**Background**

A steel service centre cuts sheet and plate to order in small batches. Its present cutter stands idle while sheets are loaded and cut parts are picked off. It wants an open CNC laser cutting machine with a 5 kW CO2 source and two shuttle pallets, so that one sheet is cut while the other is changed. The site fences the machine as a controlled laser area and provides eye protection.

The maker is a machine builder. It has machining, fabrication, finishing and electrical shops, and suppliers for castings, forgings, mouldings, extrusions, gears, springs and optics.

**Goals**

- Cut sheets up to 1,829 x 3,658 mm (6 x 12 ft), and clamp thicknesses from 1 to 16 mm.
- Carry 1,588 kg (3,500 lb) on each pallet.
- Traverse at 25.4 m/min along and across the sheet.
- Exchange the pallets within 30 s.
- Keep the surface that carries the sheet no more than 1,100 mm above the floor.
- Let scrap be cleared from the aisle with both pallets in place.
- Provide emergency stops at the operator's place, the loading side, the rear aisle and the source end.

**Constraints**

- Volume: 40 machines a year.
- Floor space: 15 x 5 m with all cabinets and cooling, service aisles excluded.
- Transport: no frame section longer than 8 m.
- Mass: at most 22 t without sheets.
- Supply: 460 V, three phases, 60 Hz, 200 A.
- Assist gas: nitrogen or oxygen from the shop's lines, up to 20.7 bar in the cutting head.
- Fume: the shop's extraction main draws 2 m³/s through a 450 mm duct, which ends 3.5 m above the floor.
- Environment: indoors, with metal dust, spatter and smoke; fork trucks and cranes load the sheets.

**Design reasoning**

**What moves and what stays still**

A full pallet weighs up to about 2.3 t: 1,588 kg of plate and an estimated 750 kg of steel. If the sheet moves under a fixed head, the drive accelerates all of that, and the bed grows by another 3.7 m. I keep the sheet still and move the beam. A gantry runs along the bed, a carriage runs across it, and together they weigh about 800 kg. The price is a beam path that these two motions change by 3,658 + 1,829 = 5,487 mm, so a collimator follows the source.

For loading, I first consider a load station at each end. That adds 5 m to a 13.3 m installation and breaks the 15 m limit. With one station, the pallets must pass each other. A lift table would raise 2.3 t at every change. I put the pallets on fixed tracks at two levels instead: slat tops are at 965 and 810 mm, and the upper pallet straddles the lower. The head makes up the 155 mm difference. It travels 203 mm, from 40 above the upper slats to 8 below the lower ones.

**Frames**

A single frame would be 12 m long. I split it into a 7.0 m main frame with the source base and a 5.0 m load frame, tied by screwed plates and dowels. Castings would need very large patterns for 40 machines a year, so both frames are welded, mainly from S235. The side beams are boxes of laser-cut, folded 15 mm plate, and sawn 250 x 250 x 16 tubes join them. The front beam is 200 wide. The rear one is 380, because it carries a rail and the drive screw and also serves as the fume duct.

Welding pulls such a frame out of line. The main frame is therefore stress-relieved, and the rail seats and screw pads are milled afterwards. The gantry is a 200 x 400 box of 10 mm plate, treated likewise.

**Driving the gantry at 25.4 m/min**

Rack drives on both sides would need synchronising, and their teeth would lie near the dust. One preloaded ball screw on the rear beam can be covered. Its lead decides whether it works. At 40 mm it turns at 25.4 / 0.04 = 635 rpm. It spans 4.12 m between fixed bearings, and with a core of about 55 mm it whirls near 890 rpm. A 20 mm lead would need 1,270 rpm and fail. The screw is 63 x 40, belted 2:1 from a 19 N m servo: 0.9 x 19 x 2 x 2π / 0.04 = 5.4 kN, with 13.6 kN at peak.

The hardest moment is an overrun at full speed. Past the limit switch, X has 20 mm to stop: 0.423² / (2 x 0.02) = 4.5 m/s². The screw's inertia counts as about 1.26 t and the pulleys' as 0.54 t, so the total is 2.6 t and the force 11.6 kN before the motor's rotor.

The push acts about 1.38 m from the gantry's middle. In that stop it loads each guide block sideways with 800 x 4.5 x 1.38 / (2 x 0.4) = 6.2 kN. Four size 45 blocks, 400 apart on each rail, take it; that size is usually rated above 60 kN.

The carriage has a 40 x 20 screw driven directly: 0.9 x 7.2 x 2π / 0.02 = 2.0 kN, at 1,270 rpm. The head slide has a 20 x 5 screw and a braked motor: 0.9 x 1.27 x 2π / 0.005 = 1.4 kN against about 110 N of weight. All guides, screws and servos are bought. The carriage's plates and housings are sawn or milled from 6061.

**Exchanging two loaded pallets**

Two separate drives could let the pallets get out of step. One shaft turns two loops of 12B chain. The upper pallet hangs on the top run of one, the lower on the bottom run of the other, so they always move in opposite directions. A torque of 350 N m at a 70 mm radius gives 5 kN. Both loaded pallets weigh about 43 kN; rolling at 3% takes 1.3 kN, and the rest accelerates them at 0.8 m/s². At 265 mm/s that is 1.3 kW, within the 1.5 kW gear motor.

Vee rollers on the operator's side steer each pallet, and flat ones at the rear leave it free to expand. A tapered pin, driven by air, locates the pallet being cut. The deck is 50 loose slats, 3 mm thick, which lift out when burnt. Under full load a slat spanning 1,880 mm alone would sag 4.6 mm, so three cross ties and a middle comb share the load.

Sheets lie against stop bars. A clamp rocks on its heel to suit 1 to 16 mm.

**Beam and gas**

The beam passes a fixed mirror, runs along the rear in bellows, and turns at the gantry, the carriage and down through the lens. Telescopic tubes would slide metal on metal beside the optics. Bellows on both sides of the gantry fold in turn, which keeps the purged volume nearly constant.

At 20.7 bar the gas presses on the 9.5 mm zinc selenide lens across a 45.5 mm opening: 1.125 x 2.07 x 45.5² / (4 x 9.5²) = 13 MPa, about a quarter of the material's strength. The lens sits in a drawer that comes out at the front for cleaning. The nozzle sits in a ceramic holder, so its capacitance to the sheet governs the cutting height.

**Fume, scrap and supplies**

Drawing 2 m³/s through the whole bed gives only 0.2 m/s. Caps on the cross tubes part the bed into four zones of 1.25 x 1.88 m, each with a damper. One open zone gets 0.85 m/s. Slugs fall through the floor into wheeled trays, 120 mm high, which roll out beneath the rear beam with 10 mm to spare.

Power, feedback, gas and water reach the gantry through a cable carrier behind the rear beam. A second carrier under the hood serves the carriage. Leads to the load frame part at a plug by the seam; only the one to its rear stop box runs outside, and comes off in that box. The source supplies draw 50 kW and the beam takes 5 of it, so I choose a 50 kW chiller with separate circuits for source and optics. The heat of the source's blower must still fit in the 5 kW left over, or the chiller must grow.

**Putting it together**

The frames are levelled, tied and dowelled first. Trays, pallet drive, pallets and chains follow, the lower pallet before the upper. Then come the X rails and screw, gantry, carriage and head. A ground spacer under the X and Y nuts keeps each slide from forcing its screw sideways. Source, cabinets and cables go on next, and the mirrors are aligned from the source onward. Once the end cover is off, the chains are parted and the motor's cable is disconnected, the pallet drive comes off with four screws.

**Check against the brief**

- Sheet size: met; travel is 3,658 x 1,829 mm. The clamps cover four small places. On 1 mm sheet the stop bars stand 2 mm proud, so the nozzle must stay about 4 mm inside that edge.
- Thickness: met, 1 to 16 mm; at 16 the clamp's M8 screw keeps 9 mm of thread.
- Pallet load: met; even alone, a slat takes its 15,600 / 50 = 312 N at 64 MPa, against 235. Sag at full load is to be tested.
- Traverse: met by calculation, with X at 71% of its whirling speed when cold. Heat between fixed bearings lowers that speed, so the screw's pre-stretch must be worked out.
- Exchange: about 24 s if the last 303 mm are crept at 60 mm/s; to be tested.
- Loading height: met, 965 mm at most.
- Scrap: met; all four trays come out at the rear.
- Emergency stops: each of the four places has one, but the loading side's, at 555 mm, must rise to at least the 600 mm of ISO 13850. On the base's end wall, the one at the source end would be reached only through a gap between cabinet and chiller, so it sits on the cabinet's door. On the load frame's rear side, the nearest one would be up to about 4 m away, so the rear beam there has a stop box of its own, which leaves 1.8 m at most.
- Volume: 40 a year suits welded frames and bought drives.
- Floor space: 13.3 x 4.3 m without the light curtains. That leaves 0.7 m of width for them and the operator's panel, to be checked once their distance is known.
- Frame length: met, 7.0 m.
- Mass: to be confirmed by weighing; a 2 kW machine with these pallets is listed at 19.05 t. The two feet nearest the source carry most, an estimated 5 to 6 t each; they are rated at 8 t.
- Supply: about 160 A, an estimate to be measured.
- Gas: fittings and regulators are rated at 25 bar; the head is to be pressure-tested.
- Fume: the duct matches, 450 mm across and 3.5 m high; capture is to be tested.
- Environment: bellows, covers and a closed cabinet keep dust and smoke out; their life under spatter is to be tested. The shock of a sheet set down hard by crane or fork truck isn't worked out yet for slats and rollers.

Some weak spots stay open. The one-sided X drive racks the gantry, so accuracy at the far rail needs measuring. The changing beam length alters the spot across the bed; by how much must be calculated from the source's beam data. The carriage has only 10 mm to stop after its switch, which takes about 4.3 kN before the rotor's inertia, against 5.9 kN at peak. The gantry's 11.6 kN leaves only 2 kN of its peak for the rotor. A delay of only 10 ms in switch and control uses up 4.2 mm and lifts these forces to 7.4 and 14.7 kN, beyond both peaks. The run-out past each switch must therefore be lengthened to suit the real delay and rotor, and both stops must be tested. The machine has only a local shield round the head and relies on the site's fence, inside which operator and loader work. Keeping them clear of gantry, beam and pallets is missed: before release the machine must get light curtains along both frames, beside the seam and across the loading end, which stop the gantry and its beam, or the pallets, when someone comes within reach. The operator's panel, the loader's push buttons and the emergency stops on the frames must then stand outside them; the curtains' distance follows from measured stopping times, and may cost floor space. The model still lacks the light curtains, and its operator's panel, push buttons and the stops on its frames have not yet been moved.

design.py (build123d, millimetres) builds the pieces and their assembly, and ends with product, the parts list, where each made piece names the folder of its shop programs. Its other words: bodies: what moves as one, the first standing still; joins: how the copies of a body hold; joints: a tree, each at 0 in the pose drawn; stops: copies that meet at the end of a range; couples: gears, screws, belts and cables; cables: drawn only; order: each copy with the way it comes from, and how far; show: about six seconds of the product at work; beside: lies by the product; slings: cloth or cord fast to two bodies; bends: pressed aside as the other moves; carries: the load of its use; yearly: how many are made in a year; spec: the ratings, loads, sizes and flows of such a product; drives: what moves each axis; tools: tool points with their payload; unit: two parts of one bought reducer or screw. Part 1 of 7:

FILE: design.py
"""Flying-optics CO2 laser cutter, 5 kW, with two shuttle pallets of 1829 x 3658.

x runs across the bed from the operator's side, y along it from the seam of the two frames toward the source.
The machine's X axis (gantry) runs along y, its Y axis (carriage) along x.
"""

import math
from types import SimpleNamespace as Sizes

from build123d import *


# ---------------------------------------------------------------- sizes

# Travel
X_TRAVEL, Y_TRAVEL, Z_TRAVEL, PALLET_TRAVEL = 3658, 1829, 203, 5070
# Past its cutting range an axis meets its limit switch after OVERTRAVEL, and has RUN_OUT more to brake in from rapid before its buffer
OVERTRAVEL, RUN_OUT = Sizes(x=12, y=12, z=2), Sizes(x=20, y=10, z=5)
SHEET_X = 395  # the sheet's edge at the stop bars, and zero of the Y axis
HEAD_X, HEAD_Y, NOZZLE_Z = 600, 4650, 1005
X_RANGE = (-X_TRAVEL - OVERTRAVEL.x - RUN_OUT.x, OVERTRAVEL.x + RUN_OUT.x)
Y_RANGE = (SHEET_X - HEAD_X - OVERTRAVEL.y - RUN_OUT.y, SHEET_X + Y_TRAVEL - HEAD_X + OVERTRAVEL.y + RUN_OUT.y)
Z_RANGE = (-Z_TRAVEL - OVERTRAVEL.z - RUN_OUT.z, OVERTRAVEL.z + RUN_OUT.z)

# Frames
WIDTH, BACK, SIDE = 2620, 2800, 200
MID, INSIDE, REAR_SIDE = WIDTH / 2, WIDTH - 2 * SIDE, BACK - WIDTH + SIDE
UNDER, MAIN_TOP, LOAD_TOP, SHOULDER = 130, 905, 760, 55
MAIN_H, LOAD_H = MAIN_TOP - UNDER, LOAD_TOP - UNDER
MAIN_L, BASE_END, LOAD_L, SEAM = 5950, 7000, 5010, 2
MAIN_WALL, LOAD_WALL, FLOOR_T, PLATE = 15, 15, 16, 12
CROSS, CROSS_WALL, CROSS_TOP = 250, 16, 410
MAIN_CROSS_Y, LOAD_CROSS_Y = (150, 1400, 2650, 3900, 5150), (-150, -1600, -3050, -4500)
BAY_Y = [(a + b) / 2 for a, b in zip(MAIN_CROSS_Y, MAIN_CROSS_Y[1:])]
CROSS_TUBE = (CROSS, CROSS, CROSS_WALL)
FLOOR_Z, END_WALL_Y = CROSS_TOP - CROSS, 5500
FOOT, FOOT_H, MOUNT_H = 160, 95, 35
FEET = [(x, y) for x in (100, BACK - 100) for y in (100, 5600)] + [(x, y) for x in (100, WIDTH - 100) for y in (-110, -4870)]
POCKET_Y, POCKET_Z, POCKET = 308, 496, (276, 224)
CHUTE, DAMPER_Z, PORT = (1830, 940), 300, (800, 140)
TRAY, TRAY_T, TRAY_AT, WHEEL_D, WHEEL_X = (2440, 1000, 100), 3, (350, 20), 100, (150, 2290)
TRAY_RIB_H, TRAY_RIB_X = 50, [TRAY[0] * k / 3 for k in (1, 2)]
RIDGE, RIDGE_X, RIDGE_T = (90, 240), (440, 2240), 3  # half width and height of the caps that part the fume zones
TIE_T, DOWEL, SEAM_PLUG_AT, SEAM_PLUG_L = 15, (20, 40), (-480, 290), 120
DOWEL_SEAT = DOWEL[0] - 0.02  # a dowel is tight in the frame, and the tie plate lifts off it
DUCT_D, DUCT_X, DUCT_Y, DUCT_Z, DUCT_TOP = 450, 3390, 5400, 520, 3500
END_COVER, COVER_T = (2360, 370), 3
BUTTON_BOX_AT, STOP_PLATE_AT, ACCESS_AT = (500 - LOAD_L, 600), (180 - LOAD_L, 555), (260 - LOAD_L, 260)

# Pallets
TRACK_BEAM, TRACK_AF, SCARF = (120, 140, 8, 10), 30, 45
TRACK_BEAM_X, TRACK_Z = 300, CROSS_TOP + TRACK_BEAM[1]
UPPER_TRACK_X, LOWER_TRACK_X = 260, 340
MAIN_TRACK_BEAM_L, LOAD_TRACK_BEAM_L, MAIN_TRACK_L, LOAD_TRACK_L = 5270, 4610, 4960, 4400
PALLET_L, UPPER_Y, UPPER_Z, LOWER_Z = 4300, -4400, 850, 695
LOWER_Y = UPPER_Y + PALLET_TRAVEL
PALLET_TUBE, SKIRT_TUBE, END_TUBE, TIE_TUBE, TUBE_CAP = (60, 100, 8, 10), (60, 120, 5), (100, 100, 5), (40, 60, 4), 5
DECK_X, DECK_L = LOWER_TRACK_X + PALLET_TUBE[0] / 2, 3750
DECK_W, DECK_Y = WIDTH - 2 * DECK_X, (PALLET_L - DECK_L) / 2
SLATS, SLAT_T, SLAT_Z, SLAT_TOP, TOOTH, TOOTH_H = 50, 3, 45, 115, 48, 22
SLAT_Y = [DECK_L * (k + 0.5) / SLATS for k in range(SLATS)]
COMB_T, COMB_H, TIE_Y = 6, 80, [DECK_L * k / SLATS for k in (13, 25, 37)]  # the ties stand on edge between two slats
ROLLER_D, ROLLER_Y, AXLE_D, FORK_T, FORK_L, FORK_R, FORK_TAIL = 80, (190, 1500, 2800, 4110), 20, 6, 80, 7.5, 22
ROLLER_W, FORK_PLAY = 47.8, 0.8  # the play takes up the bent fork's scatter and paint, at the roller and at the circlip
FORK_W = ROLLER_W + FORK_PLAY + 2 * FORK_T
ROLLER_Z = TRACK_Z + TRACK_AF + ROLLER_D / 2
STOP_BAR, STOP_BAR_Y, WORK_T = (75, 400, 18), [795 + 900 * k for k in range(4)], 10
CLAMP_W, CLAMP_H, CLAMP_SCREW_X, CLAMP_STEP = 25, 14, -12, 170
CLAMP_HEEL = SLAT_TOP + WORK_T - PALLET_TUBE[1] - STOP_BAR[2]
BUFFER_L, BUFFER_Z, PALLET_STOP = 30, 725, (140, 200, 25)
LOCK, LOCK_Z, LOCK_PIN, LOCK_STROKE, LOCK_TAB, LOCK_TAB_Z, LOCK_BUSH = (54, 170), 585, 15, 35, (50, 110, 16), 765, 22
SHAFT_D, SHAFT_X, SHAFT_L, SHAFT_Y, SHAFT_Z, IDLER_Y = 40, 206, 450, -4820, 595, 923
CHAIN_X, CHAIN_R, SPROCKET_TEETH, CHEEK_X, CHEEK_T = (215, 405), 70, 23, (255, 450), 15  # 12B chain
LINK, LINK_Y, UPPER_LUG, LUG_T, LUG_W = (24, 80, 32), 70, (27, 80, 50), 10, 100
DRIVE_BASE, DRIVE_HOLES, DRIVE_X = (250, 220, 20), (100, 130), 360
CHAIN_RAIL, MAIN_RAIL_L, LOAD_RAIL_L = (25, 20), 640, 4680
TAKE_UP_SLIDE = Sizes(back=105, ahead=25, h=80, lip=4, tongue=14, slot=60, travel=60, wall=15, bolt=100, jack=136)
NUT_H, BOLT_HEAD_H = 10.8, 7.5  # hexagons M12
DRIVE_Y, DRIVE_Z = LOAD_CROSS_Y[-1] - CROSS / 2, CROSS_TOP - CROSS / 2
PIN_D, PIN_X, KEY_X, KEY, KEY_DEEP = 12, [x + 20 for x in CHAIN_X], 550, (12, 8, 100), 5  # key to DIN 6885

# Inductive switches of 8 mm range, and the steel flags that pass them at half of it
SWITCH_H, SWITCH_GAP, SWITCH_SPACER, TRIP = 17, 4, 10, 3  # a pallet creeps until its flag reaches the switch, TRIP short of home
PALLET_FLAG, PALLET_FLAG_Y, FLAG_TOOTH, PALLET_SWITCH_X = (340, 175, 12), (300, 3660), 40, 296
Y_FLAG, Y_SWITCH_Z, Z_FLAG_T, Z_TOOTH, Z_SWITCH_Z = (40, 20), 1135, 12, 18, 1210

# Profile rails, sizes 45, 30 and 20
X_GUIDE = Sizes(w=45, h=38, pitch=105, holes=42, length=4410, d=12, sink=17, block=(86, 70, 140), gap=9.5, pattern=(60, 60))
Y_GUIDE = Sizes(w=28, h=26, pitch=80, holes=28, length=2240, d=8, sink=12, block=(60, 45, 97), gap=6, pattern=(40, 40))
Z_GUIDE = Sizes(w=20, h=17.5, pitch=60, holes=7, length=420, d=5, sink=8.5, block=(44, 30, 77), gap=4.6, pattern=(32, 36))
X_RAIL_X, X_RAIL_Y, X_SEAT, X_BLOCK_Y = (130, WIDTH - 130), 1020, (70, 20, 600), (4835, 5235)
X_SEATS, Y_SEATS, DATUM_H, NUT_SPACER = 7, 4, 5, 2  # seats under each rail, the height of their shoulder, and the spacer that suits a nut to its slide
X_RAIL_Z = MAIN_TOP + X_SEAT[1]
WAY_W, WAY_H, WAY_FOLD, WAY_END_Y, APRON_T = 136, 80, 20, (60, 5900), 4

# Gantry
SADDLE, SADDLE_Y, SADDLE_Z = (WAY_W, 540, 25), sum(X_BLOCK_Y) / 2, X_RAIL_Z + X_GUIDE.block[1]
BEAM_X, BEAM_L, BEAM_Y, BEAM_D, BEAM_H, BEAM_T, BEAM_END_T = 50, 2510, 4940, 200, 400, 10, 20
BEAM_Z, BEAM_BACK = SADDLE_Z + SADDLE[2], BEAM_Y + BEAM_D
BEAM_TOP, BEAM_END_X, BEAM_END_Y = BEAM_Z + BEAM_H, BEAM_X + BEAM_L, 4812
Y_SEAT, Y_PAD_T, Y_RAIL_X, Y_RAIL_Z, Y_BLOCK_X = (50, 50, 550), 10, 190, (1075, 1365), 110
CURTAIN_TRACK, CURTAIN_TRACK_Y = (106, 20, 3), 4847
Y_RAIL_Y = BEAM_Y - Y_SEAT[1]
HOOD_X, HOOD_L, HOOD_Y, HOOD_LIP, HOOD_CREASE, HOOD_TOP, HOOD_BROW, HOOD_T = 20, 2798, 4450, 1385, 1570, 1690, 180, 2
CHEEK_PLATE, LEG_Y, LEG_Z, NAME_PLATE = 10, 4790, 945, (500, 64, 2)
TABLE, TABLE_X = (520, 690, 15), BEAM_END_X + BEAM_END_T
HANGER, HANGER_X, HANGER_Y, HANGER_Z, HANGER_SEAT = (140, 25), 2790, 5050, 930, (160, 1)
X_CARRIER = Sizes(x=2895, w=110, h=50, r=130, z=775, fixed=3220, bend=3135, moving=5090)
CARRIER_END_T = 8
Y_CARRIER = Sizes(y=5020, w=100, h=40, r=85, fixed=1310, bend=1482, moving=HEAD_X - 40)
GUARD_X, GUARD_Y, GUARD_L, GUARD_TOP, GUARD_W, GUARD_T = 2600, 1000, 2222, 1110, 187, 3
COVER_RAIL, COVER_RAIL_Z = (30, 20), 815
SCREW_COVER, SCREW_COVER_T, SCREW_COVER_L = [(18, 1083), (COVER_RAIL[0], 1083), (COVER_RAIL[0], 800)], 2, 4354
X_MOTOR_X, MOTOR_PLATE_Y, MOTOR_PLATE_T, BELT_GUARD_L = 2960, 5445, 20, 273
X_BELT_SET, Z_BELT_SET = 20, 10  # slots that tension the belts

# Carriage and Z slide
CARRIAGE, CARRIAGE_Z = (320, 615, 25), 1005
CARRIAGE_Y = Y_RAIL_Y - Y_GUIDE.block[1] - CARRIAGE[2]
CURTAIN_AT = (CARRIAGE_Y + 1, BEAM_Z + 5)
RISER, Z_RAIL_X, Z_BLOCK_Z = (30, 35), 65, (1254, 1371)
SLIDE, SLIDE_Z, BRACKET = (180, 200, 15), 1211, (120, 150, 25)
SLIDE_Y = CARRIAGE_Y - RISER[1] - Z_GUIDE.block[1] - SLIDE[2]
Z_MOTOR_AT, Z_BELT_Z = (HEAD_X + 125, 4765, 1417), 1425
SHIELD_X, SHIELD_Y, SHIELD_Z, SHIELD_H, SHIELD_T, WINDOW = (-220, 308), 4480, 1010, 370, 2, (430, 290)
SHIELD_FRAME, SHIELD_FRAME_Z, STILE, STILE_X, STILE_STEP = (30, 4), 1027, (24, 10), CARRIAGE[0] / 2, 1245
BOX, BOX_WALL, BOX_Z, BOARD, BOARD_HOLES = (150, 190, 120), 3, 1320, (100, 120, 1.6), (88, 108)

# Cutting head, from the nozzle's tip up; the mount is M54 x 1, 14 deep, with a centring recess of 55 H7 x 4
HEAD_L, HEAD_D, MOUNT_L, FOCUS, LENS_D, LENS_T, CLEAR_D = 228, 80, 44, 190.5, 50.8, 9.5, 45.5
CERAMIC_Z, TUBE_Z, CONE_Z, HOUSING_Z, LENS_Z, GAS_Z = 12, 28, 68, 140, FOCUS - 1, 165
PISTON_GROOVE, MOUNT_HOLES = (71, 73.7), 86
G18 = Sizes(d=9.7, pitch=0.907, core=8.8, deep=10)  # ports to ISO 228
HOUSING_W, SKIRT, CENTRING, DRAWER_Z, CAP_Z, DRAWER_W, DRAWER_FRONT_T, WATER_AT, PORT_WASHER = 100, 10, 1, 182, 212, 66, 10, (34, 160), 1
BRACKET_Z = NOZZLE_Z + HEAD_L + MOUNT_L

# Beam path
OPTIC_Z, BELLOWS_X, BELLOWS, BELLOWS_END_Y, PLEATS = 1505, 2960, (280, 340), 230, 40
BELLOWS_Z, BOX_END_T, FRAME_T, FIXED_BOX_Y = OPTIC_Z - BELLOWS[1] / 2, 10, 8, 5700
MIRROR_IN, BOX_COVER_T, COVER_GAP = HEAD_Y - HOOD_Y, 2, 2
MIRROR_BLOCK, MIRROR_SET, MIRROR_BORE, SPACER_L, PORT_D, PORT_L = (120, 110), 20, (80, 34), 115, 50, 56
MIRROR_BOLTS = [(35, -25), (-25, 35), (40, 40)]
ROD_D, RODS, BUSH_D, CROSS_ROD_UP = 25, [(x, 78) for x in (-50, 50)], 28, 150
APERTURE, FLANGE, FLANGE_HOLES, HOSE_HOLE, HOSE_AT, HOSES = 130, (106, 5), 88, 40, (70, 200), [(-7, 0), (7, 0), (0, 12)]
POST, POST_Y, KNEE_Z, TAKE_UP = 60, 160, 960, (210, 210, 120)
SOURCE_X, SOURCE_Y, SOURCE_EAVES, SOURCE_TOP = (1040, 1830), 5550, 1765, 2040
POST_TUBE, TAKE_UP_TUBE, PEDESTAL = (POST, POST, 4), (*TAKE_UP[:2], 8), (150, 150, 8)
COLLIMATOR_L, COLLIMATOR_NIPPLES, BEAM_TUBE_D, BEAM_TUBE_WALL = 380, (80, 260), 70, 3
SUPPLY, SUPPLY_X, SUPPLY_Y, CHILLER, CHILLER_AT = (620, 800, 740), (620, 2230), 6560, (1800, 900, 1600), (1800, 7850)

# Console, pendant and cabinet
CONSOLE_Y, CONSOLE_L, CONSOLE_T = 680, 1280, 3
CONSOLE = [(-CONSOLE_T, 848), (-205, 848), (-495, 722), (-205, 142), (-CONSOLE_T, 142)]
PANEL, HANDRAIL, HANDRAIL_Y, HANDRAIL_Z, HANDRAIL_X, BRACE_Z = (1160, 260), 30, (590, 2230), 722, -545, 370
HANDRAIL_TUBE = (HANDRAIL, HANDRAIL, 2)
PIVOT, ARM_D, ARM_Z, ARM_REACH, ARM_TURN, MONITOR, MONITOR_Z, MONITOR_TURN = (100, 6040), 30, 985, 560, 200, (420, 360, 180), 1275, -33
PIVOT_BORE, ARM_TAIL = ARM_D + 0.2, 40
CABINET_X, CABINET_Z, CABINET, CABINET_T = -310, 300, (800, 600, 1580), 3
CABINET_MID, PANEL_Y, PANEL_Z = CABINET_X + CABINET[0] / 2, BASE_END + 43, 900
CABINET_BAR, CABINET_BAR_Z, CABINET_SCREW_X = (CABINET[0] - 4 * CABINET_T, 50, 15), 840, (80, 400)
DOOR, GASKET_T, SILL, HINGE_Z, LATCH_Z, DOOR_SWING = (786, 1570), 4, 45, (480, 1090, 1700), (590, 1590), 110
FOAM = 1.5  # a foam seal is this many times as thick when free as its gap
DOOR_Y, CABINET_SIDE = BASE_END + CABINET[1] + GASKET_T, CABINET_X + CABINET[0]
PANEL_T, HANDLE_AT, HINGE_AT = 6, (-155, DOOR_Y + CABINET_T, 1740), (CABINET_SIDE + 10, DOOR_Y + CABINET_T + 10)
COOLER, COOLER_Z, COOLER_WAYS = (340, 740, 180), 1400, (-250, 250)
OUTLET_BOX, OUTLET_BOX_AT, STOP_BOX, STOP_BOX_ENTRY = (240, 320, 60), (-150, 500), (80, 60), 9
# Units in the cabinet: width, height, depth, and x and z of the middle
MODULES = {
    "X amplifier": (130, 300, 220, -170, 1110), "Y amplifier": (90, 300, 220, -45, 1110), "Z amplifier": (60, 300, 220, 45, 1110),
    "Pallet inverter": (90, 300, 190, 135, 1110), "CNC rack": (180, 300, 220, 290, 1110),
    "Breaker bank": (160, 100, 80, -155, 1440), "Contactor": (60, 100, 120, -20, 1440), "Safety relay": (45, 100, 115, 150, 1440),
    "Power supply": (70, 100, 125, 240, 1440), "Terminal rail": (70, 100, 60, 335, 1440),
    "Main disconnect": (160, 200, 130, -155, 1700), "Laser contactor": (75, 130, 140, -20, 1700), "Laser breakers": (70, 100, 80, 155, 1700),
    "Control transformer": (190, 170, 150, 300, 1700),
}

# Cable ways: through the cabinet's back, along the front beam, and out to the tray on the rear beam
CABINET_WAY, WAY_Z, CONSOLE_WAY_Y, LOAD_WAY_Y, SWITCH_WAY, REAR_WAY_Y, TRAY_Z, AIR_WAY, HOOD_WAY_X = (240, 640), 270, 1700, 90 - LOAD_L, (4980, 450), 6200, 215, (2375, 470), 1130
RISERS = [(x, SUPPLY_Y) for x in (*SUPPLY_X, sum(SOURCE_X) / 2)] + [(200, 6080), (sum(SOURCE_X) / 2, 6300)]
CABLE_SLOTS, EXHAUST_WAY = [(96 - 32 * (k % 7), 110 - 55 * (k // 7)) for k in range(28)], (2600, 600)
MAINS_AT, CHILLER_LEAD_AT = (-155, BASE_END + 430), (380, BASE_END + 430)
EARTH_WASHER, EARTH_LUG, GLAND_D, MAINS_GLAND_D, MAINS_D = 0.7, Sizes(t=1.3, barrel=9, length=26), 50, 63, 44

# ---------------------------------------------------------------- places

UP, DOWN, REAR, FRONT, FAR, NEAR = (0, 0, 1), (0, 0, -1), (1, 0, 0), (-1, 0, 0), (0, 1, 0), (0, -1, 0)
ON, CORNER, CUT = (Align.CENTER, Align.CENTER, Align.MIN), (Align.MIN,) * 3, Mode.SUBTRACT
FOOTED = (Align.CENTER, Align.MIN, Align.MIN)
TOP_FACE = Rot(-90, 0, 0)  # turns a screw so that its head looks along the piece's y


def at(x, y, z, way=UP, across=None):
    """A place whose z points along way; if way is level, its y points up."""
    return Plane((x, y, z), x_dir=across or {REAR: FAR, FRONT: NEAR, FAR: FRONT}.get(way, REAR), z_dir=way).location


def both(x):
    """x on the operator's side, and its twin at the rear."""
    return x, WIDTH - x


def corners(w, h):
    return [(i * w / 2, j * h / 2) for i in (-1, 1) for j in (-1, 1)]


def ring(d, angles=(45, 135, 225, 315)):
    return [(d / 2 * math.cos(math.radians(a)), d / 2 * math.sin(math.radians(a))) for a in angles]


def on(places, points, z):
    """Points of the plane z, on each of the places."""
    return [place * Pos(x, y, z) for place in places for x, y in points]


def spindle(**sizes):
    """A ball screw: z runs along it from the nut's flange, y away from the face that its bearing housings stand on."""
    s = Sizes(**sizes)
    s.faces = (s.range[0] - s.flange_t - s.buffer, s.range[1] + s.nut_l + s.buffer)
    s.ends = [s.place * Pos(0, 0, s.faces[0]) * Rot(0, 180, 0), s.place * Pos(0, 0, s.faces[1])]
    s.seat = s.long - 3
    s.stub = s.seat + s.bearing_w + s.lock_w
    s.nut_place = s.place * Rot(0, 0, s.turn)
    s.feet = [(x, z) for x in (-s.foot_x, s.foot_x) for z in s.foot_z]
    return s


# Ball screws 63 x 40, 40 x 20 and 20 x 5 on flanged angular-contact bearings
X_SCREW = spindle(place=at(2690, 5010, 1010, FAR), range=X_RANGE, d=63, lead=40, buffer=30, turn=90,
                  nut_d=95, nut_l=160, flange_d=135, flange_t=22, nut_pcd=115, nut_half=74, nut_back=80, reach=98, spacer=NUT_SPACER + HANGER_SEAT[1], nut_long=80,
                  journal=50, ring_d=68, bearing_d=115, bearing_w=34, bearing_pcd=94, lock_d=75, lock_w=25, lock_pitch=1.5,
                  bore=72, base=85, top=64, half=85, long=80, foot_x=70, foot_z=(18, 62), foot_sink=13, end_d=40, end_l=67)
Y_SCREW = spindle(place=at(HEAD_X - 30, BEAM_Y - Y_PAD_T - 42, 1220, REAR, UP), range=Y_RANGE, d=40, lead=20, buffer=25, turn=0,
                  nut_d=63, nut_l=100, flange_d=93, flange_t=18, nut_pcd=78, nut_half=60, nut_back=39, reach=41, spacer=NUT_SPACER, nut_long=60,
                  journal=30, ring_d=45, bearing_d=80, bearing_w=28, bearing_pcd=63, lock_d=45, lock_w=20, lock_pitch=1.5,
                  bore=48, base=42, top=42, half=65, long=60, foot_x=52, foot_z=(14, 46), foot_sink=13, end_d=22, end_l=74)
Z_SCREW = spindle(place=at(HEAD_X, CARRIAGE_Y - 30, 1300, UP, FRONT), range=Z_RANGE, d=20, lead=5, buffer=10, turn=0,
                  nut_d=36, nut_l=40, flange_d=58, flange_t=10, nut_pcd=47, nut_half=36, nut_back=27, reach=35, spacer=0, nut_long=36,
                  journal=12, ring_d=23, bearing_d=55, bearing_w=25, bearing_pcd=42, lock_d=22, lock_w=10, lock_pitch=1,
                  bore=26, base=30, top=30, half=38, long=30, foot_x=31, foot_z=(13,), foot_sink=10, end_d=8, end_l=28)
SPINDLES, SEAT_PLAY = {"X": X_SCREW, "Y": Y_SCREW, "Z": Z_SCREW}, 0.04
# Servo motors with flanges of 180, 130 and 60; pulleys for 8M and 5M belts
X_MOTOR = Sizes(flange=180, flange_t=18, pcd=200, screw=12, pilot=114.3, length=270, shaft=35, shaft_l=88)
Y_MOTOR = Sizes(flange=130, flange_t=12, pcd=145, screw=8, pilot=110, length=195, shaft=22, shaft_l=55)
Z_MOTOR = Sizes(flange=60, flange_t=8, pcd=70, screw=5, pilot=50, length=165, shaft=14, shaft_l=30)
X_PULLEY, X_PINION = Sizes(teeth=56, pitch=8, w=58, bore=X_SCREW.end_d, screw=8, rim=0), Sizes(teeth=28, pitch=8, w=58, bore=X_MOTOR.shaft, screw=8, rim=5)
Z_PULLEY, Z_PINION = Sizes(teeth=24, pitch=5, w=22, bore=Z_SCREW.end_d, screw=4, rim=0), Sizes(teeth=24, pitch=5, w=22, bore=Z_MOTOR.shaft, screw=4, rim=3)
X_AXIS, Y_AXIS, Z_AXIS = X_SCREW.place.position, Y_SCREW.place.position, Z_SCREW.place.position
X_BELT_Y, Z_BELT_SPAN = MOTOR_PLATE_Y - 68, Vector(Z_MOTOR_AT[0] - Z_AXIS.X, Z_MOTOR_AT[1] - Z_AXIS.Y)

PALLETS = [Pos(0, UPPER_Y, UPPER_Z), Pos(0, LOWER_Y, LOWER_Z)]
ROLLERS = [(x, y0 + y) for x, y0 in ((UPPER_TRACK_X, UPPER_Y), (LOWER_TRACK_X, LOWER_Y)) for y in ROLLER_Y]
UPPER_SIDES = [(x, LOWER_Z + SKIRT_TUBE[1] + PALLET_TUBE[1] / 2) for x in both(LOWER_TRACK_X - PALLET_TUBE[0])]
PALLET_TUBES = ([(x, UPPER_Y, UPPER_Z + PALLET_TUBE[1] / 2) for x in both(LOWER_TRACK_X)] + [(x, UPPER_Y, z) for x, z in UPPER_SIDES]
                + [(x, LOWER_Y, LOWER_Z + PALLET_TUBE[1] / 2) for x in both(LOWER_TRACK_X)])
SKIRT_TUBES = [(x, UPPER_Y, LOWER_Z + SKIRT_TUBE[1] / 2) for x in both(UPPER_TRACK_X)]
STOP_Y = (UPPER_Y - BUFFER_L, LOWER_Y + PALLET_L + BUFFER_L)
SLOPE = Vector(CONSOLE[1][0] - CONSOLE[2][0], 0, CONSOLE[1][1] - CONSOLE[2][1]).normalized()
DESK = Plane(((CONSOLE[1][0] + CONSOLE[2][0]) / 2, CONSOLE_Y + CONSOLE_L / 2, (CONSOLE[1][1] + CONSOLE[2][1]) / 2), x_dir=NEAR, z_dir=(-SLOPE.Z, 0, SLOPE.X)).location
BRACE = Vector(HANDRAIL_X + 160, 0, HANDRAIL_Z - HANDRAIL / 2 - BRACE_Z)
STRUT_RUN = BELLOWS_X - BACK - PLATE
ARM = Pos(*PIVOT, ARM_Z) * Rot(0, 0, ARM_TURN)
HEAD = Pos(HEAD_X, HEAD_Y, NOZZLE_Z)
BOX_Y = (HOOD_Y, FIXED_BOX_Y)
MIRRORS = [at(BELLOWS_X, HEAD_Y, OPTIC_Z, UP, FAR), at(BELLOWS_X, FIXED_BOX_Y + MIRROR_IN, OPTIC_Z, UP, FRONT), at(HEAD_X, HEAD_Y, OPTIC_Z, NEAR, DOWN)]
MIRROR_FACE = Plane(Vector(-1, -1).normalized() * MIRROR_SET, x_dir=(1, -1, 0), z_dir=(-1, -1, 0)).location
BOXES = [at(2250, BEAM_BACK, BOX_Z, FAR), at(1950, BEAM_BACK, BOX_Z, FAR), at(HEAD_X + SHIELD_X[0], 4580, 1235, FRONT)]
BOARD_Z, PLUG_GRID = BOX_WALL + 10, (30, 40)
SHIELD_MID = HEAD_X + sum(SHIELD_X) / 2
LINKS = [at(CHAIN_X[0], UPPER_Y + LINK_Y, SHAFT_Z + CHAIN_R), at(CHAIN_X[1], LOWER_Y + LINK_Y, SHAFT_Z - CHAIN_R)]
IDLERS = [at(x, IDLER_Y, SHAFT_Z, way, FAR) for x, way in zip(CHAIN_X, (REAR, FRONT))]
JACKS = [p * at(-TAKE_UP_SLIDE.jack, 0, (TAKE_UP_SLIDE.lip - TAKE_UP_SLIDE.tongue) / 2 - TAKE_UP_SLIDE.wall, REAR) for p in IDLERS]
RAIL_POST_X = CHAIN_X[1] + TAKE_UP_SLIDE.wall
CHAIN_RAILS = [(x, SHAFT_Z + z - 9 - CHAIN_RAIL[1] / 2) for x in (SIDE + CHAIN_RAIL[0] / 2, RAIL_POST_X - CHAIN_RAIL[0] / 2) for z in (-CHAIN_R, CHAIN_R)]
LOCK_Y = STOP_Y[1] + PALLET_STOP[2] + LOCK[0] / 2
LOCKS = [Pos(x, LOCK_Y, LOCK_Z) for x in (UPPER_TRACK_X, LOWER_TRACK_X)]
TRAYS = [Pos(TRAY_AT[0], y, TRAY_AT[1]) for y in BAY_Y]
STOP_BOXES = [at(BACK, 450, 680, REAR), at(BACK, 4450, 680, REAR), at(WIDTH, -3200, 600, REAR), at(CABINET_MID, DOOR_Y + CABINET_T, 1200, FAR)]  # the last is on the cabinet's door
HINGES, LATCHES = [Pos(*HINGE_AT, z) for z in HINGE_Z], [at(CABINET_X + SILL + 25, DOOR_Y, z, NEAR) for z in LATCH_Z]
# G1/8 ports of the head: assist gas, then cooling water in and out, and purge air above the lens
HEAD_PORTS = [HEAD * at(HOUSING_W / 2, 0, GAS_Z, REAR), HEAD * at(HOUSING_W / 2, *WATER_AT, REAR), HEAD * at(-HOUSING_W / 2, *WATER_AT, FRONT),
              at(HEAD_X - BRACKET[0] / 2, HEAD_Y, BRACKET_Z + BRACKET[2] / 2, FRONT)]
PALLET_SWITCH_Y = (UPPER_Y + PALLET_FLAG_Y[0] + PALLET_FLAG[0] - FLAG_TOOTH + TRIP, LOWER_Y + PALLET_FLAG_Y[1] + FLAG_TOOTH - TRIP)
X_SWITCH_Y = (X_AXIS.Y + X_RANGE[0] + RUN_OUT.x, X_AXIS.Y + X_SCREW.nut_long + X_RANGE[1] - RUN_OUT.x)  # the steel nut housing is their flag
Y_SWITCH_X = (HEAD_X + Y_RANGE[0] - Y_FLAG[0] / 2 + RUN_OUT.y, HEAD_X + Y_RANGE[1] + Y_FLAG[0] / 2 - RUN_OUT.y)
# Earth points: mounting panel, frame, gantry and cabinet door
EARTHS = [at(335, PANEL_Y, 1560, FAR), at(CABINET_WAY[0], BASE_END, 400, FAR), at(2100, BEAM_BACK, 1300, FAR, UP), at(310, DOOR_Y, 1250, NEAR, DOWN)]
# Grommets: hole, wall, and places that look into the wall
GROMMETS = {
    "Console grommet": (60, CONSOLE_T + MAIN_WALL, [at(-CONSOLE_T, CONSOLE_WAY_Y, WAY_Z, REAR)]), "Web grommet": (60, LOAD_WALL, [at(SIDE, LOAD_WAY_Y, WAY_Z, FRONT)]),
    "Switch grommet": (25, MAIN_WALL, [at(SIDE, *SWITCH_WAY, FRONT)]), "Wall grommet": (60, PLATE, [at(AIR_WAY[0], y, AIR_WAY[1], FAR) for y in (END_WALL_Y, MAIN_L)]),
    "Deck grommet": (50, MAIN_WALL, [at(*xy, MAIN_TOP, DOWN) for xy in RISERS[2:]]), "Gantry grommet": (28, BEAM_T, [at(x - 62, BEAM_Y, Y_SWITCH_Z, FAR) for x in Y_SWITCH_X]),
    "Seam grommet": (90, PLATE, [at(SIDE / 2, 0, WAY_Z, FAR)]),
}

# Where each copy stands
AT = {
    # main frame
    "Front shell": [at(0, MAIN_L, UNDER, NEAR)], "Front web": [at(0, MAIN_L, UNDER, NEAR)], "Front cap": [at(0, PLATE, UNDER, NEAR)],
    "Rear shell": [at(BACK, PLATE, UNDER, FAR)], "Rear web": [at(BACK, PLATE, UNDER, FAR)], "Rear cap": [at(BACK, 0, UNDER, FAR)],
    "Front rib": [at(SIDE / 2, y, UNDER + MAIN_H / 2, FAR) for y in MAIN_CROSS_Y[1:]],
    "Rear rib": [at(BACK - REAR_SIDE / 2, y - 60, UNDER + MAIN_H / 2, FAR) for y in MAIN_CROSS_Y[1:]],
    "Pocket liner": [at(MAIN_WALL, POCKET_Y, POCKET_Z, REAR)],
    "Cross member": [at(SIDE, y, CROSS_TOP - CROSS / 2, REAR) for y in MAIN_CROSS_Y[1:] + LOAD_CROSS_Y[1:-1]],
    "Seam member": [at(SIDE, y, CROSS_TOP - CROSS / 2, REAR) for y in (MAIN_CROSS_Y[0], LOAD_CROSS_Y[0])],
    "Floor plate": [Pos(MID, PLATE, FLOOR_Z - FLOOR_T)], "End wall": [at(MID, END_WALL_Y, FLOOR_Z, FAR)], "Deck plate": [Pos(MID, END_WALL_Y, MAIN_TOP - MAIN_WALL)],
    "Base wall": [at(0, MAIN_L + PLATE, UNDER, NEAR)], "Base shell": [at(0, BASE_END - PLATE, UNDER, NEAR)], "Base end": [at(0, BASE_END, UNDER, NEAR)],
    "Foot": [Pos(x, y, MOUNT_H) for x, y in FEET], "Levelling mount": [Pos(x, y, 0) for x, y in FEET],
    "Main track beam": [at(x, 5, TRACK_Z - TRACK_BEAM[1] / 2, FAR) for x in both(TRACK_BEAM_X)],
    "Main track": [at(x, 0, TRACK_Z + TRACK_AF / 2, FAR) for t in (UPPER_TRACK_X, LOWER_TRACK_X) for x in both(t)],
    "Pallet stop": [at(x, y, TRACK_Z, way) for y, way in zip(STOP_Y, (NEAR, FAR)) for x in both(TRACK_BEAM_X)],
    "Pallet buffer": [at(x, y, BUFFER_Z, way) for y, way in zip(STOP_Y, (FAR, NEAR)) for t in (UPPER_TRACK_X, LOWER_TRACK_X) for x in both(t)],
    "Scrap tray": TRAYS, "Tray end": [p * at(x, 0, 0, REAR) for p in TRAYS for x in (-TRAY_T, TRAY[0])],
    "Tray rib": [p * at(x - TRAY_T / 2, 0, TRAY_T, REAR) for p in TRAYS for x in TRAY_RIB_X],
    "Tray wheel": [p * at(x, side * TRAY[1] / 2, WHEEL_D / 2 - TRAY_AT[1], way) for p in TRAYS for x in WHEEL_X for side, way in ((-1, NEAR), (1, FAR))],
    "Tray stop": [at(TRAY_AT[0] - TRAY_T, y, FLOOR_Z - FLOOR_T, DOWN) for y in BAY_Y],
    "Ridge cap": [at(RIDGE_X[0], y, CROSS_TOP, REAR) for y in MAIN_CROSS_Y[1:]], "Seam baffle": [at(sum(RIDGE_X) / 2, MAIN_CROSS_Y[0] + 75, CROSS_TOP, FAR)],
    "Damper": [at(WIDTH - SIDE, y, DAMPER_Z, FRONT) for y in BAY_Y],
    "Fume duct": [at(BACK, DUCT_Y, DUCT_Z, REAR)], "Tie plate": [Pos(x, 0, CROSS_TOP) for x in both(700)],
    "Seam plug": [at(SIDE, *SEAM_PLUG_AT, REAR)], "Stop box": STOP_BOXES,
    "Lock cylinder": LOCKS, "Lock pin": [p * Pos(0, 0, z) for p, z in zip(LOCKS, (0, LOCK_STROKE))],
    # load frame
    "Load front shell": [at(0, -SEAM - PLATE, UNDER, NEAR)], "Load rear shell": [at(WIDTH, PLATE - LOAD_L, UNDER, FAR)],
    "Load web": [at(0, -SEAM - PLATE, UNDER, NEAR), at(WIDTH, PLATE - LOAD_L, UNDER, FAR)],
    "Load rib": [at(x, y, UNDER + LOAD_H / 2, FAR) for x in both(SIDE / 2) for y in (-1600, -3050, -4300)],
    "Load cap": [at(0, PLATE - LOAD_L, UNDER, NEAR), at(WIDTH, -LOAD_L, UNDER, FAR)], "Seam cap": [at(0, -SEAM, UNDER, NEAR), at(WIDTH, -SEAM - PLATE, UNDER, FAR)],
    "Load track beam": [at(x, -5, TRACK_Z - TRACK_BEAM[1] / 2, NEAR) for x in both(TRACK_BEAM_X)],
    "Load track": [at(x, -SEAM, TRACK_Z + TRACK_AF / 2, NEAR) for t in (UPPER_TRACK_X, LOWER_TRACK_X) for x in both(t)],
    "End cover": [at(MID - END_COVER[0] / 2, -LOAD_L, LOAD_TOP, REAR)],
    "Button box": [at(0, *BUTTON_BOX_AT, FRONT)], "Stop station": [at(0, *STOP_PLATE_AT, FRONT)], "Access plate": [at(0, *ACCESS_AT, FRONT)],
    "Cord gland": [at(-COVER_T, ACCESS_AT[0], ACCESS_AT[1] - 35, FRONT)],
    # pallet drive
    "Drive member": [at(SIDE, LOAD_CROSS_Y[-1], DRIVE_Z, REAR)], "Drive base": [at(DRIVE_X, DRIVE_Y, DRIVE_Z, NEAR)],
    "Bearing cheek": [at(CHEEK_X[0], SHAFT_Y, SHAFT_Z, REAR)], "Motor cheek": [at(CHEEK_X[1], SHAFT_Y, SHAFT_Z, REAR)],
    "Flange bearing": [at(CHEEK_X[0] + CHEEK_T, SHAFT_Y, SHAFT_Z, REAR)], "Flange bearing insert": [at(CHEEK_X[0] + CHEEK_T, SHAFT_Y, SHAFT_Z, REAR)],
    "Gear motor": [at(CHEEK_X[1] + CHEEK_T, SHAFT_Y, SHAFT_Z, REAR)], "Gear motor output": [at(CHEEK_X[1] + CHEEK_T, SHAFT_Y, SHAFT_Z, REAR)],
    "Drive shaft": [at(SHAFT_X, SHAFT_Y, SHAFT_Z, REAR)], "Shaft key": [at(KEY_X, SHAFT_Y, SHAFT_Z + SHAFT_D / 2 - KEY_DEEP)],
    "Sprocket": [at(x, SHAFT_Y, SHAFT_Z, REAR) for x in CHAIN_X], "Sprocket pin": [at(x, SHAFT_Y, SHAFT_Z - 35) for x in PIN_X],
    "Idler hub": IDLERS, "Idler": IDLERS, "Take-up slide": IDLERS, "Take-up clamp": IDLERS, "Take-up bolt": [p * at(0, 0, BOLT_HEAD_H, DOWN) for p in JACKS],
    "Take-up nut": [p * Pos(0, 0, TAKE_UP_SLIDE.jack - TAKE_UP_SLIDE.back - k * NUT_H) for p in JACKS for k in (1, 2)],
    "Main chain rail": [at(x, 20, z, FAR) for x, z in CHAIN_RAILS], "Load chain rail": [at(x, -20, z, NEAR) for x, z in CHAIN_RAILS],
    "Rail post": [at(RAIL_POST_X, y, CROSS_TOP, REAR) for y in LOAD_CROSS_Y],
    "Idler post": [at(RAIL_POST_X, IDLER_Y, CROSS_TOP, REAR)], "Chain": [at(x, (SHAFT_Y + IDLER_Y) / 2, SHAFT_Z, REAR) for x in CHAIN_X],
    # pallets: the upper one's copies come first
    "Stop tube": [at(x, y + TUBE_CAP, z, FAR) for x, y, z in PALLET_TUBES if x == LOWER_TRACK_X],
    "Pallet tube": [at(x, y + TUBE_CAP, z, FAR) for x, y, z in PALLET_TUBES if x != LOWER_TRACK_X], "Skirt tube": [at(x, y + TUBE_CAP, z, FAR) for x, y, z in SKIRT_TUBES],
    "Tube cap": [at(x, y + end, z, FAR) for x, y, z in PALLET_TUBES for end in (0, PALLET_L - TUBE_CAP)],
    "Skirt cap": [at(x, y + end, z, FAR) for x, y, z in SKIRT_TUBES for end in (0, PALLET_L - TUBE_CAP)],
    "End tube": [p * at(DECK_X, y, END_TUBE[1] / 2, REAR) for p in PALLETS for y in (DECK_Y - END_TUBE[0] / 2, DECK_Y + DECK_L + END_TUBE[0] / 2)],
    "Tie tube": [p * at(DECK_X, DECK_Y + y, TIE_TUBE[1] / 2, REAR) for p in PALLETS for y in TIE_Y],
    "Comb": [p * at(x, DECK_Y, 0, REAR) for p in PALLETS for x in (DECK_X, MID - COMB_T / 2, WIDTH - DECK_X - COMB_T)],
    "Slat": [p * at(MID, DECK_Y + y + SLAT_T / 2, SLAT_Z, NEAR) for p in PALLETS for y in SLAT_Y],
    "Roller fork": [at(side, y - FORK_L / 2, ROLLER_Z, FAR) for x, y in ROLLERS for side in both(x)],
    "Roller axle": [at(side - FORK_W / 2, y, ROLLER_Z, REAR) for x, y in ROLLERS for side in both(x)],
    "Vee roller": [at(x, y, ROLLER_Z, REAR) for x, y in ROLLERS], "Flat roller": [at(WIDTH - x, y, ROLLER_Z, REAR) for x, y in ROLLERS],
    "Upper lug": [at(UPPER_TRACK_X - (SKIRT_TUBE[0] + UPPER_LUG[0]) / 2, UPPER_Y + LINK_Y, SHAFT_Z + CHAIN_R + LINK[2])],
    **{name: [at(DECK_X, LOWER_Y + LINK_Y + LUG_W / 2, SHAFT_Z - CHAIN_R + LINK[2], NEAR)] for name in ("Lower lug", "Lug foot")}, "Chain anchor": LINKS,
    "Lock tab": [Pos(x, y + PALLET_L, LOCK_TAB_Z) for x, y in ((UPPER_TRACK_X, UPPER_Y), (LOWER_TRACK_X, LOWER_Y))],
    "Pallet flag": [at(UPPER_TRACK_X + SKIRT_TUBE[0] / 2, UPPER_Y + y, TRACK_Z + SWITCH_H + SWITCH_GAP, REAR) for y in PALLET_FLAG_Y],
    "Stop bar": [p * at(SHEET_X - STOP_BAR[0] / 2, y - STOP_BAR[1] / 2, PALLET_TUBE[1] + STOP_BAR[2] / 2, FAR) for p in PALLETS for y in STOP_BAR_Y],
    "Sheet clamp": [p * at(SHEET_X, y + k * CLAMP_STEP + CLAMP_W / 2, SLAT_TOP + WORK_T, NEAR) for p in PALLETS for y, k in zip(STOP_BAR_Y, (1, 0, 0, -1))],
    "Raw plate": [PALLETS[0] * Pos(SHEET_X, 450, SLAT_TOP)], "Cut sheet": [PALLETS[1] * Pos(SHEET_X, 910, SLAT_TOP)],
    # X axis
    "X seat": [at(x, X_RAIL_Y + X_GUIDE.length * (k + 0.5) / X_SEATS, X_RAIL_Z, FAR) for x in X_RAIL_X for k in range(X_SEATS)],
    "X rail": [at(x, X_RAIL_Y, X_RAIL_Z, FAR) for x in X_RAIL_X],
    "X block": [at(x, y, X_RAIL_Z, FAR) for x in X_RAIL_X for y in X_BLOCK_Y],
    **{f"{axis} pad": [end * Pos(0, -s.base, s.long / 2) * Rot(90, 0, 0) for end in s.ends] for axis, s in (("X", X_SCREW), ("Y", Y_SCREW))},
    **{f"{axis} nut spacer": [s.nut_place * Pos(0, s.reach, s.nut_long / 2) * TOP_FACE] for axis, s in (("X", X_SCREW), ("Y", Y_SCREW))},
    "Screw cover": [at(BACK, GUARD_Y + SCREW_COVER_L * k / 2, 0, NEAR) for k in (1, 2)], "Slot lip": [at(BACK, GUARD_Y + SCREW_COVER_L, 0, NEAR)],
    "Cover rail": [at(BACK + COVER_RAIL[0] / 2, GUARD_Y, COVER_RAIL_Z, FAR)],
    "X motor plate": [at(BACK, MOTOR_PLATE_Y + MOTOR_PLATE_T, MAIN_TOP, NEAR)],
    "X motor": [at(X_MOTOR_X, MOTOR_PLATE_Y + MOTOR_PLATE_T, X_AXIS.Z, NEAR)], "X rotor": [at(X_MOTOR_X, MOTOR_PLATE_Y + MOTOR_PLATE_T, X_AXIS.Z, NEAR)],
    "X pulley": [at(X_AXIS.X, X_BELT_Y, X_AXIS.Z, FAR)], "X pinion": [at(X_MOTOR_X, X_BELT_Y, X_AXIS.Z, FAR)], "X belt": [at(X_AXIS.X, X_BELT_Y + 4, X_AXIS.Z, FAR, REAR)],
    "Screw guard": [at(GUARD_X, y, MAIN_TOP, NEAR) for y in (GUARD_Y + GUARD_L, MOTOR_PLATE_Y)], "Guard end": [at(GUARD_X - GUARD_T, GUARD_Y, MAIN_TOP, NEAR)],
    "Belt guard": [at(GUARD_X + GUARD_W + 2, MOTOR_PLATE_Y, GUARD_TOP, REAR)], "Belt guard end": [at(GUARD_X + GUARD_W + 2 + BELT_GUARD_L, MOTOR_PLATE_Y, GUARD_TOP, REAR)],
    "Way end": [at(x, y, MAIN_TOP, way) for x in X_RAIL_X for y, way in zip(WAY_END_Y, (NEAR, FAR))],
    "Carrier tray": [at(BACK, 3350, X_CARRIER.z, NEAR), at(BACK, MAIN_L - 20, TRAY_Z, NEAR)], "X carrier": [at(X_CARRIER.x, X_CARRIER.bend, X_CARRIER.z + X_CARRIER.h / 2 + X_CARRIER.r, REAR)],
    # gantry
    "Gantry channel": [at(BEAM_X, BEAM_Y, BEAM_Z, REAR)], "Gantry back": [at(BEAM_X + BEAM_L / 2, BEAM_BACK - BEAM_T, BEAM_Z, FAR)],
    "Gantry rib": [at(x, BEAM_Y + BEAM_D / 2, BEAM_Z + BEAM_H / 2, REAR) for x in (450, 1305, 2100)],
    "Gantry end": [at(BEAM_X - BEAM_END_T, BEAM_END_Y, BEAM_Z, REAR)], "Gantry motor end": [at(BEAM_END_X, BEAM_END_Y, BEAM_Z, REAR)],
    "Saddle": [Pos(x, SADDLE_Y, SADDLE_Z) for x in X_RAIL_X],
    "Apron": [at(x, SADDLE_Y + side * SADDLE[1] / 2, X_RAIL_Z, way) for x in X_RAIL_X for side, way in ((-1, NEAR), (1, FAR))],
    "Y seat": [at(Y_RAIL_X + Y_GUIDE.length * (k + 0.5) / Y_SEATS, Y_RAIL_Y, z, REAR, UP) for z in Y_RAIL_Z for k in range(Y_SEATS)],
    "Curtain track": [at(BEAM_X, CURTAIN_TRACK_Y, z, REAR) for z in (BEAM_Z, BEAM_TOP - CURTAIN_TRACK[2])], "Y rail": [at(Y_RAIL_X, Y_RAIL_Y, z, REAR, UP) for z in Y_RAIL_Z],
    "Y block": [at(HEAD_X + x, Y_RAIL_Y, z, REAR, UP) for z in Y_RAIL_Z for x in (-Y_BLOCK_X, Y_BLOCK_X)],
    **{name: [Pos(TABLE_X, y, BELLOWS_Z - TABLE[2])] for name, y in zip(("Mirror table", "Pedestal table"), BOX_Y)},
    **{name: [Pos(BELLOWS_X + HOSE_AT[0], y + MIRROR_IN + HOSE_AT[1], BELLOWS_Z)] for name, y in zip(("Table plug", "Pedestal plug"), BOX_Y)},
    "Gusset": [at(TABLE_X, HANGER_Y + y + 7.5, BELLOWS_Z - TABLE[2], NEAR) for y in (-55, 55)],
    "Hanger": [at(HANGER_X, HANGER_Y, HANGER_Z, REAR)], "X carrier arm": [at(HANGER_X + HANGER[1], HANGER_Y + 40, X_CARRIER.z + X_CARRIER.h + 2 * X_CARRIER.r + CARRIER_END_T, NEAR)],
    "X carrier end": [at(X_CARRIER.x, X_CARRIER.moving - 20, X_CARRIER.z + X_CARRIER.h + 2 * X_CARRIER.r)],
    "Y motor": [at(TABLE_X, Y_AXIS.Y, Y_AXIS.Z, FRONT, UP) * Rot(0, 0, 180)], "Y rotor": [at(TABLE_X, Y_AXIS.Y, Y_AXIS.Z, FRONT, UP) * Rot(0, 0, 180)],
    "Y coupling": [at(2485, Y_AXIS.Y, Y_AXIS.Z, REAR, UP)],
    "Y carrier": [at(Y_CARRIER.bend, Y_CARRIER.y, BEAM_TOP + Y_CARRIER.h / 2 + Y_CARRIER.r, FAR)],
    "Hood": [at(HOOD_X, HOOD_Y, HOOD_LIP, REAR)], "Front cheek": [at(HOOD_X, HOOD_Y, HOOD_LIP, REAR)], "Rear cheek": [at(HOOD_X + HOOD_L - CHEEK_PLATE, HOOD_Y, HOOD_LIP, REAR)],
    "Name plate": [at(1440, HOOD_Y, 1482, NEAR)],
    "Junction box": BOXES, "Box lid": [p * Pos(0, 0, BOX[2]) for p in BOXES],
    "Switch board": [BOXES[1] * Pos(0, 0, BOARD_Z)], "Terminal block": [BOXES[0] * Pos(0, 0, BOARD_Z)], "Height sensor board": [BOXES[2] * Pos(0, 0, BOARD_Z)],
    "Gas valve": [at(1600, BEAM_BACK, BOX_Z, FAR)], "Gas regulator": [at(BACK, 4000, 480, REAR)],
    # carriage, Z slide and head
    "Carriage plate": [at(HEAD_X, CARRIAGE_Y + CARRIAGE[2], CARRIAGE_Z, NEAR)],
    "Y carrier arm": [at(HEAD_X - 40, CARRIAGE_Y + CARRIAGE[2], BEAM_TOP + Y_CARRIER.h + 2 * Y_CARRIER.r + CARRIER_END_T, REAR)],
    "Y carrier end": [at(Y_CARRIER.moving + 20, Y_CARRIER.y, BEAM_TOP + Y_CARRIER.h + 2 * Y_CARRIER.r, UP, FAR)],
    "Z riser": [at(HEAD_X + x, CARRIAGE_Y - RISER[1] / 2, CARRIAGE_Z, UP, FRONT) for x in (-Z_RAIL_X, Z_RAIL_X)],
    "Z rail": [at(HEAD_X + x, CARRIAGE_Y - RISER[1], CARRIAGE_Z, UP, FRONT) for x in (-Z_RAIL_X, Z_RAIL_X)],
    "Z block": [at(HEAD_X + x, CARRIAGE_Y - RISER[1], z, UP, FRONT) for x in (-Z_RAIL_X, Z_RAIL_X) for z in Z_BLOCK_Z],
    "Z motor bracket": [at(Z_MOTOR_AT[0] - 34, CARRIAGE_Y, Z_MOTOR_AT[2], REAR)], "Z motor": [at(*Z_MOTOR_AT, UP, FRONT)], "Z rotor": [at(*Z_MOTOR_AT, UP, FRONT)],
    "Z pulley": [at(Z_AXIS.X, Z_AXIS.Y, Z_BELT_Z, UP, FRONT)], "Z pinion": [at(*Z_MOTOR_AT[:2], Z_BELT_Z, UP, FRONT)],
    "Z belt": [at(Z_AXIS.X, Z_AXIS.Y, Z_BELT_Z + 3.5, UP, tuple(Z_BELT_SPAN.normalized()))],
    "Z slide": [at(HEAD_X, SLIDE_Y + SLIDE[2], SLIDE_Z, NEAR)], "Head bracket": [Pos(HEAD_X, SLIDE_Y - BRACKET[1] / 2, BRACKET_Z)],
    "Shield": [Pos(HEAD_X, SHIELD_Y, SHIELD_Z)], "Window": [at(SHIELD_MID, SHIELD_Y, SHIELD_Z + SHIELD_H / 2, NEAR)],
    "Shield frame": [Pos(HEAD_X, SHIELD_Y, z) for z in (SHIELD_FRAME_Z, SHIELD_Z + SHIELD_H - SHIELD_FRAME[1])],
    "Shield stile": [at(HEAD_X + STILE_X, CARRIAGE_Y, SHIELD_FRAME_Z + SHIELD_FRAME[1], NEAR), at(HEAD_X - STILE_X, CARRIAGE_Y - STILE[1], SHIELD_FRAME_Z + SHIELD_FRAME[1], FAR)],
    "Housing cap": [HEAD * Pos(0, 0, CAP_Z)], "Lens drawer": [HEAD * Pos(0, 0, DRAWER_Z)], "Drawer front": [HEAD * at(0, -HOUSING_W / 2, (DRAWER_Z + CAP_Z) / 2, NEAR)],
    "Cone washer": on([HEAD * Rot(180, 0, 0)], ring(69), SKIRT - HOUSING_Z),
    "Collision mount": [HEAD * Pos(0, 0, HEAD_L)], "Lens housing": [HEAD * Pos(0, 0, HOUSING_Z)], "Lens": [HEAD * Pos(0, 0, LENS_Z)],
    "Lens ring": [HEAD * Pos(0, 0, LENS_Z + LENS_T)], "Head seal": [HEAD * Pos(0, 0, z) for z in (HOUSING_Z + 0.8, LENS_Z - 0.8)], "Drawer seal": [HEAD * Pos(0, 0, DRAWER_Z + 0.8)],
    "Head cone": [HEAD * Pos(0, 0, CONE_Z)], "Focus tube": [HEAD * Pos(0, 0, TUBE_Z)], "Focus locknut": [HEAD * at(0, 0, CONE_Z, DOWN)],

    "Focus seal": [HEAD * Pos(0, 0, TUBE_Z + sum(PISTON_GROOVE) / 2)], "Ceramic seal": [HEAD * Pos(0, 0, TUBE_Z + 0.6)],
    "Ceramic": [HEAD * Pos(0, 0, CERAMIC_Z)], "Union nut": [HEAD * Pos(0, 0, TUBE_Z - 10)], "Nozzle": [HEAD],
    "Port washer": HEAD_PORTS, "Gas fitting": on(HEAD_PORTS[:1], [(0, 0)], PORT_WASHER), "Hose fitting": on(HEAD_PORTS[1:3], [(0, 0)], PORT_WASHER),
    "Purge fitting": on(HEAD_PORTS[3:], [(0, 0)], PORT_WASHER),
    # beam path
    "Mirror block": MIRRORS, "Mirror": [p * MIRROR_FACE for p in MIRRORS], "Mirror spacer": [p * Pos(0, 0, -MIRROR_BLOCK[1] / 2 - SPACER_L) for p in MIRRORS],
    "Mirror box end": [at(BELLOWS_X, HOOD_Y + end, OPTIC_Z, FAR) for end in (0, TABLE[1] - BOX_END_T)], "Rod plate": [at(BELLOWS_X, FIXED_BOX_Y, OPTIC_Z, FAR)],
    "Mirror box back": [at(BELLOWS_X, FIXED_BOX_Y + TABLE[1] - BOX_END_T, OPTIC_Z, FAR)],
    **dict.fromkeys(("Mirror box cover", "Mirror box side"), [at(BELLOWS_X, y, OPTIC_Z, FAR) for y in BOX_Y]), "Pedestal": [Pos(2660, 6090, MAIN_TOP)],
    "Box seal": [Pos(BELLOWS_X + side * (BELLOWS[0] / 2 - BOX_COVER_T), y + BOX_END_T, BELLOWS_Z) for y in BOX_Y for side in (-1, 1)],
    "Port seal": [at(BELLOWS_X - BELLOWS[0] / 2, y + MIRROR_IN, OPTIC_Z, FRONT) for y in BOX_Y],
    "Bellows flange": [at(HOOD_X + HOOD_L - CHEEK_PLATE, HEAD_Y, OPTIC_Z, FRONT), at(HEAD_X + MIRROR_BLOCK[0] / 2, HEAD_Y, OPTIC_Z, REAR),
                       at(HEAD_X, HEAD_Y, OPTIC_Z - MIRROR_BLOCK[0] / 2, DOWN), Pos(HEAD_X, HEAD_Y, BRACKET_Z + BRACKET[2])],
    "Bellows end plate": [at(BELLOWS_X, BELLOWS_END_Y - BOX_END_T, OPTIC_Z, FAR)], "Take-up box": [at(BELLOWS_X, BELLOWS_END_Y - BOX_END_T, OPTIC_Z, NEAR)],
    "Take-up lid": [at(BELLOWS_X, BELLOWS_END_Y - BOX_END_T - TAKE_UP[2], OPTIC_Z, NEAR)],
    "Post": [Pos(BELLOWS_X, POST_Y, KNEE_Z)], "Post strut": [Plane((BELLOWS_X, POST_Y, KNEE_Z), x_dir=(1, 0, -1), z_dir=(-1, 0, -1)).location],
    "Post flange": [at(BACK, POST_Y, KNEE_Z - STRUT_RUN - 30, REAR)],
    "Bellows rod": [at(BELLOWS_X + x, BELLOWS_END_Y, OPTIC_Z + z, FAR) for x, z in RODS], "Cross rod": [at(HOOD_X + CHEEK_PLATE, HEAD_Y, OPTIC_Z + CROSS_ROD_UP, REAR)],
    "Rod bush": [at(BELLOWS_X + x, y, OPTIC_Z + z, way) for y, way in ((HOOD_Y + BOX_END_T, NEAR), (BEAM_BACK - BOX_END_T, FAR)) for x, z in RODS],
    "Laser source": [Pos(SOURCE_X[0], SOURCE_Y, MAIN_TOP)], "Source supply": [Pos(x, SUPPLY_Y, MAIN_TOP) for x in SUPPLY_X], "Chiller": [Pos(*CHILLER_AT)],
    "Collimator": [at(SOURCE_X[1], FIXED_BOX_Y + MIRROR_IN, OPTIC_Z, REAR)], "Beam tube": [at(SOURCE_X[1] + COLLIMATOR_L - 40, FIXED_BOX_Y + MIRROR_IN, OPTIC_Z, REAR)],
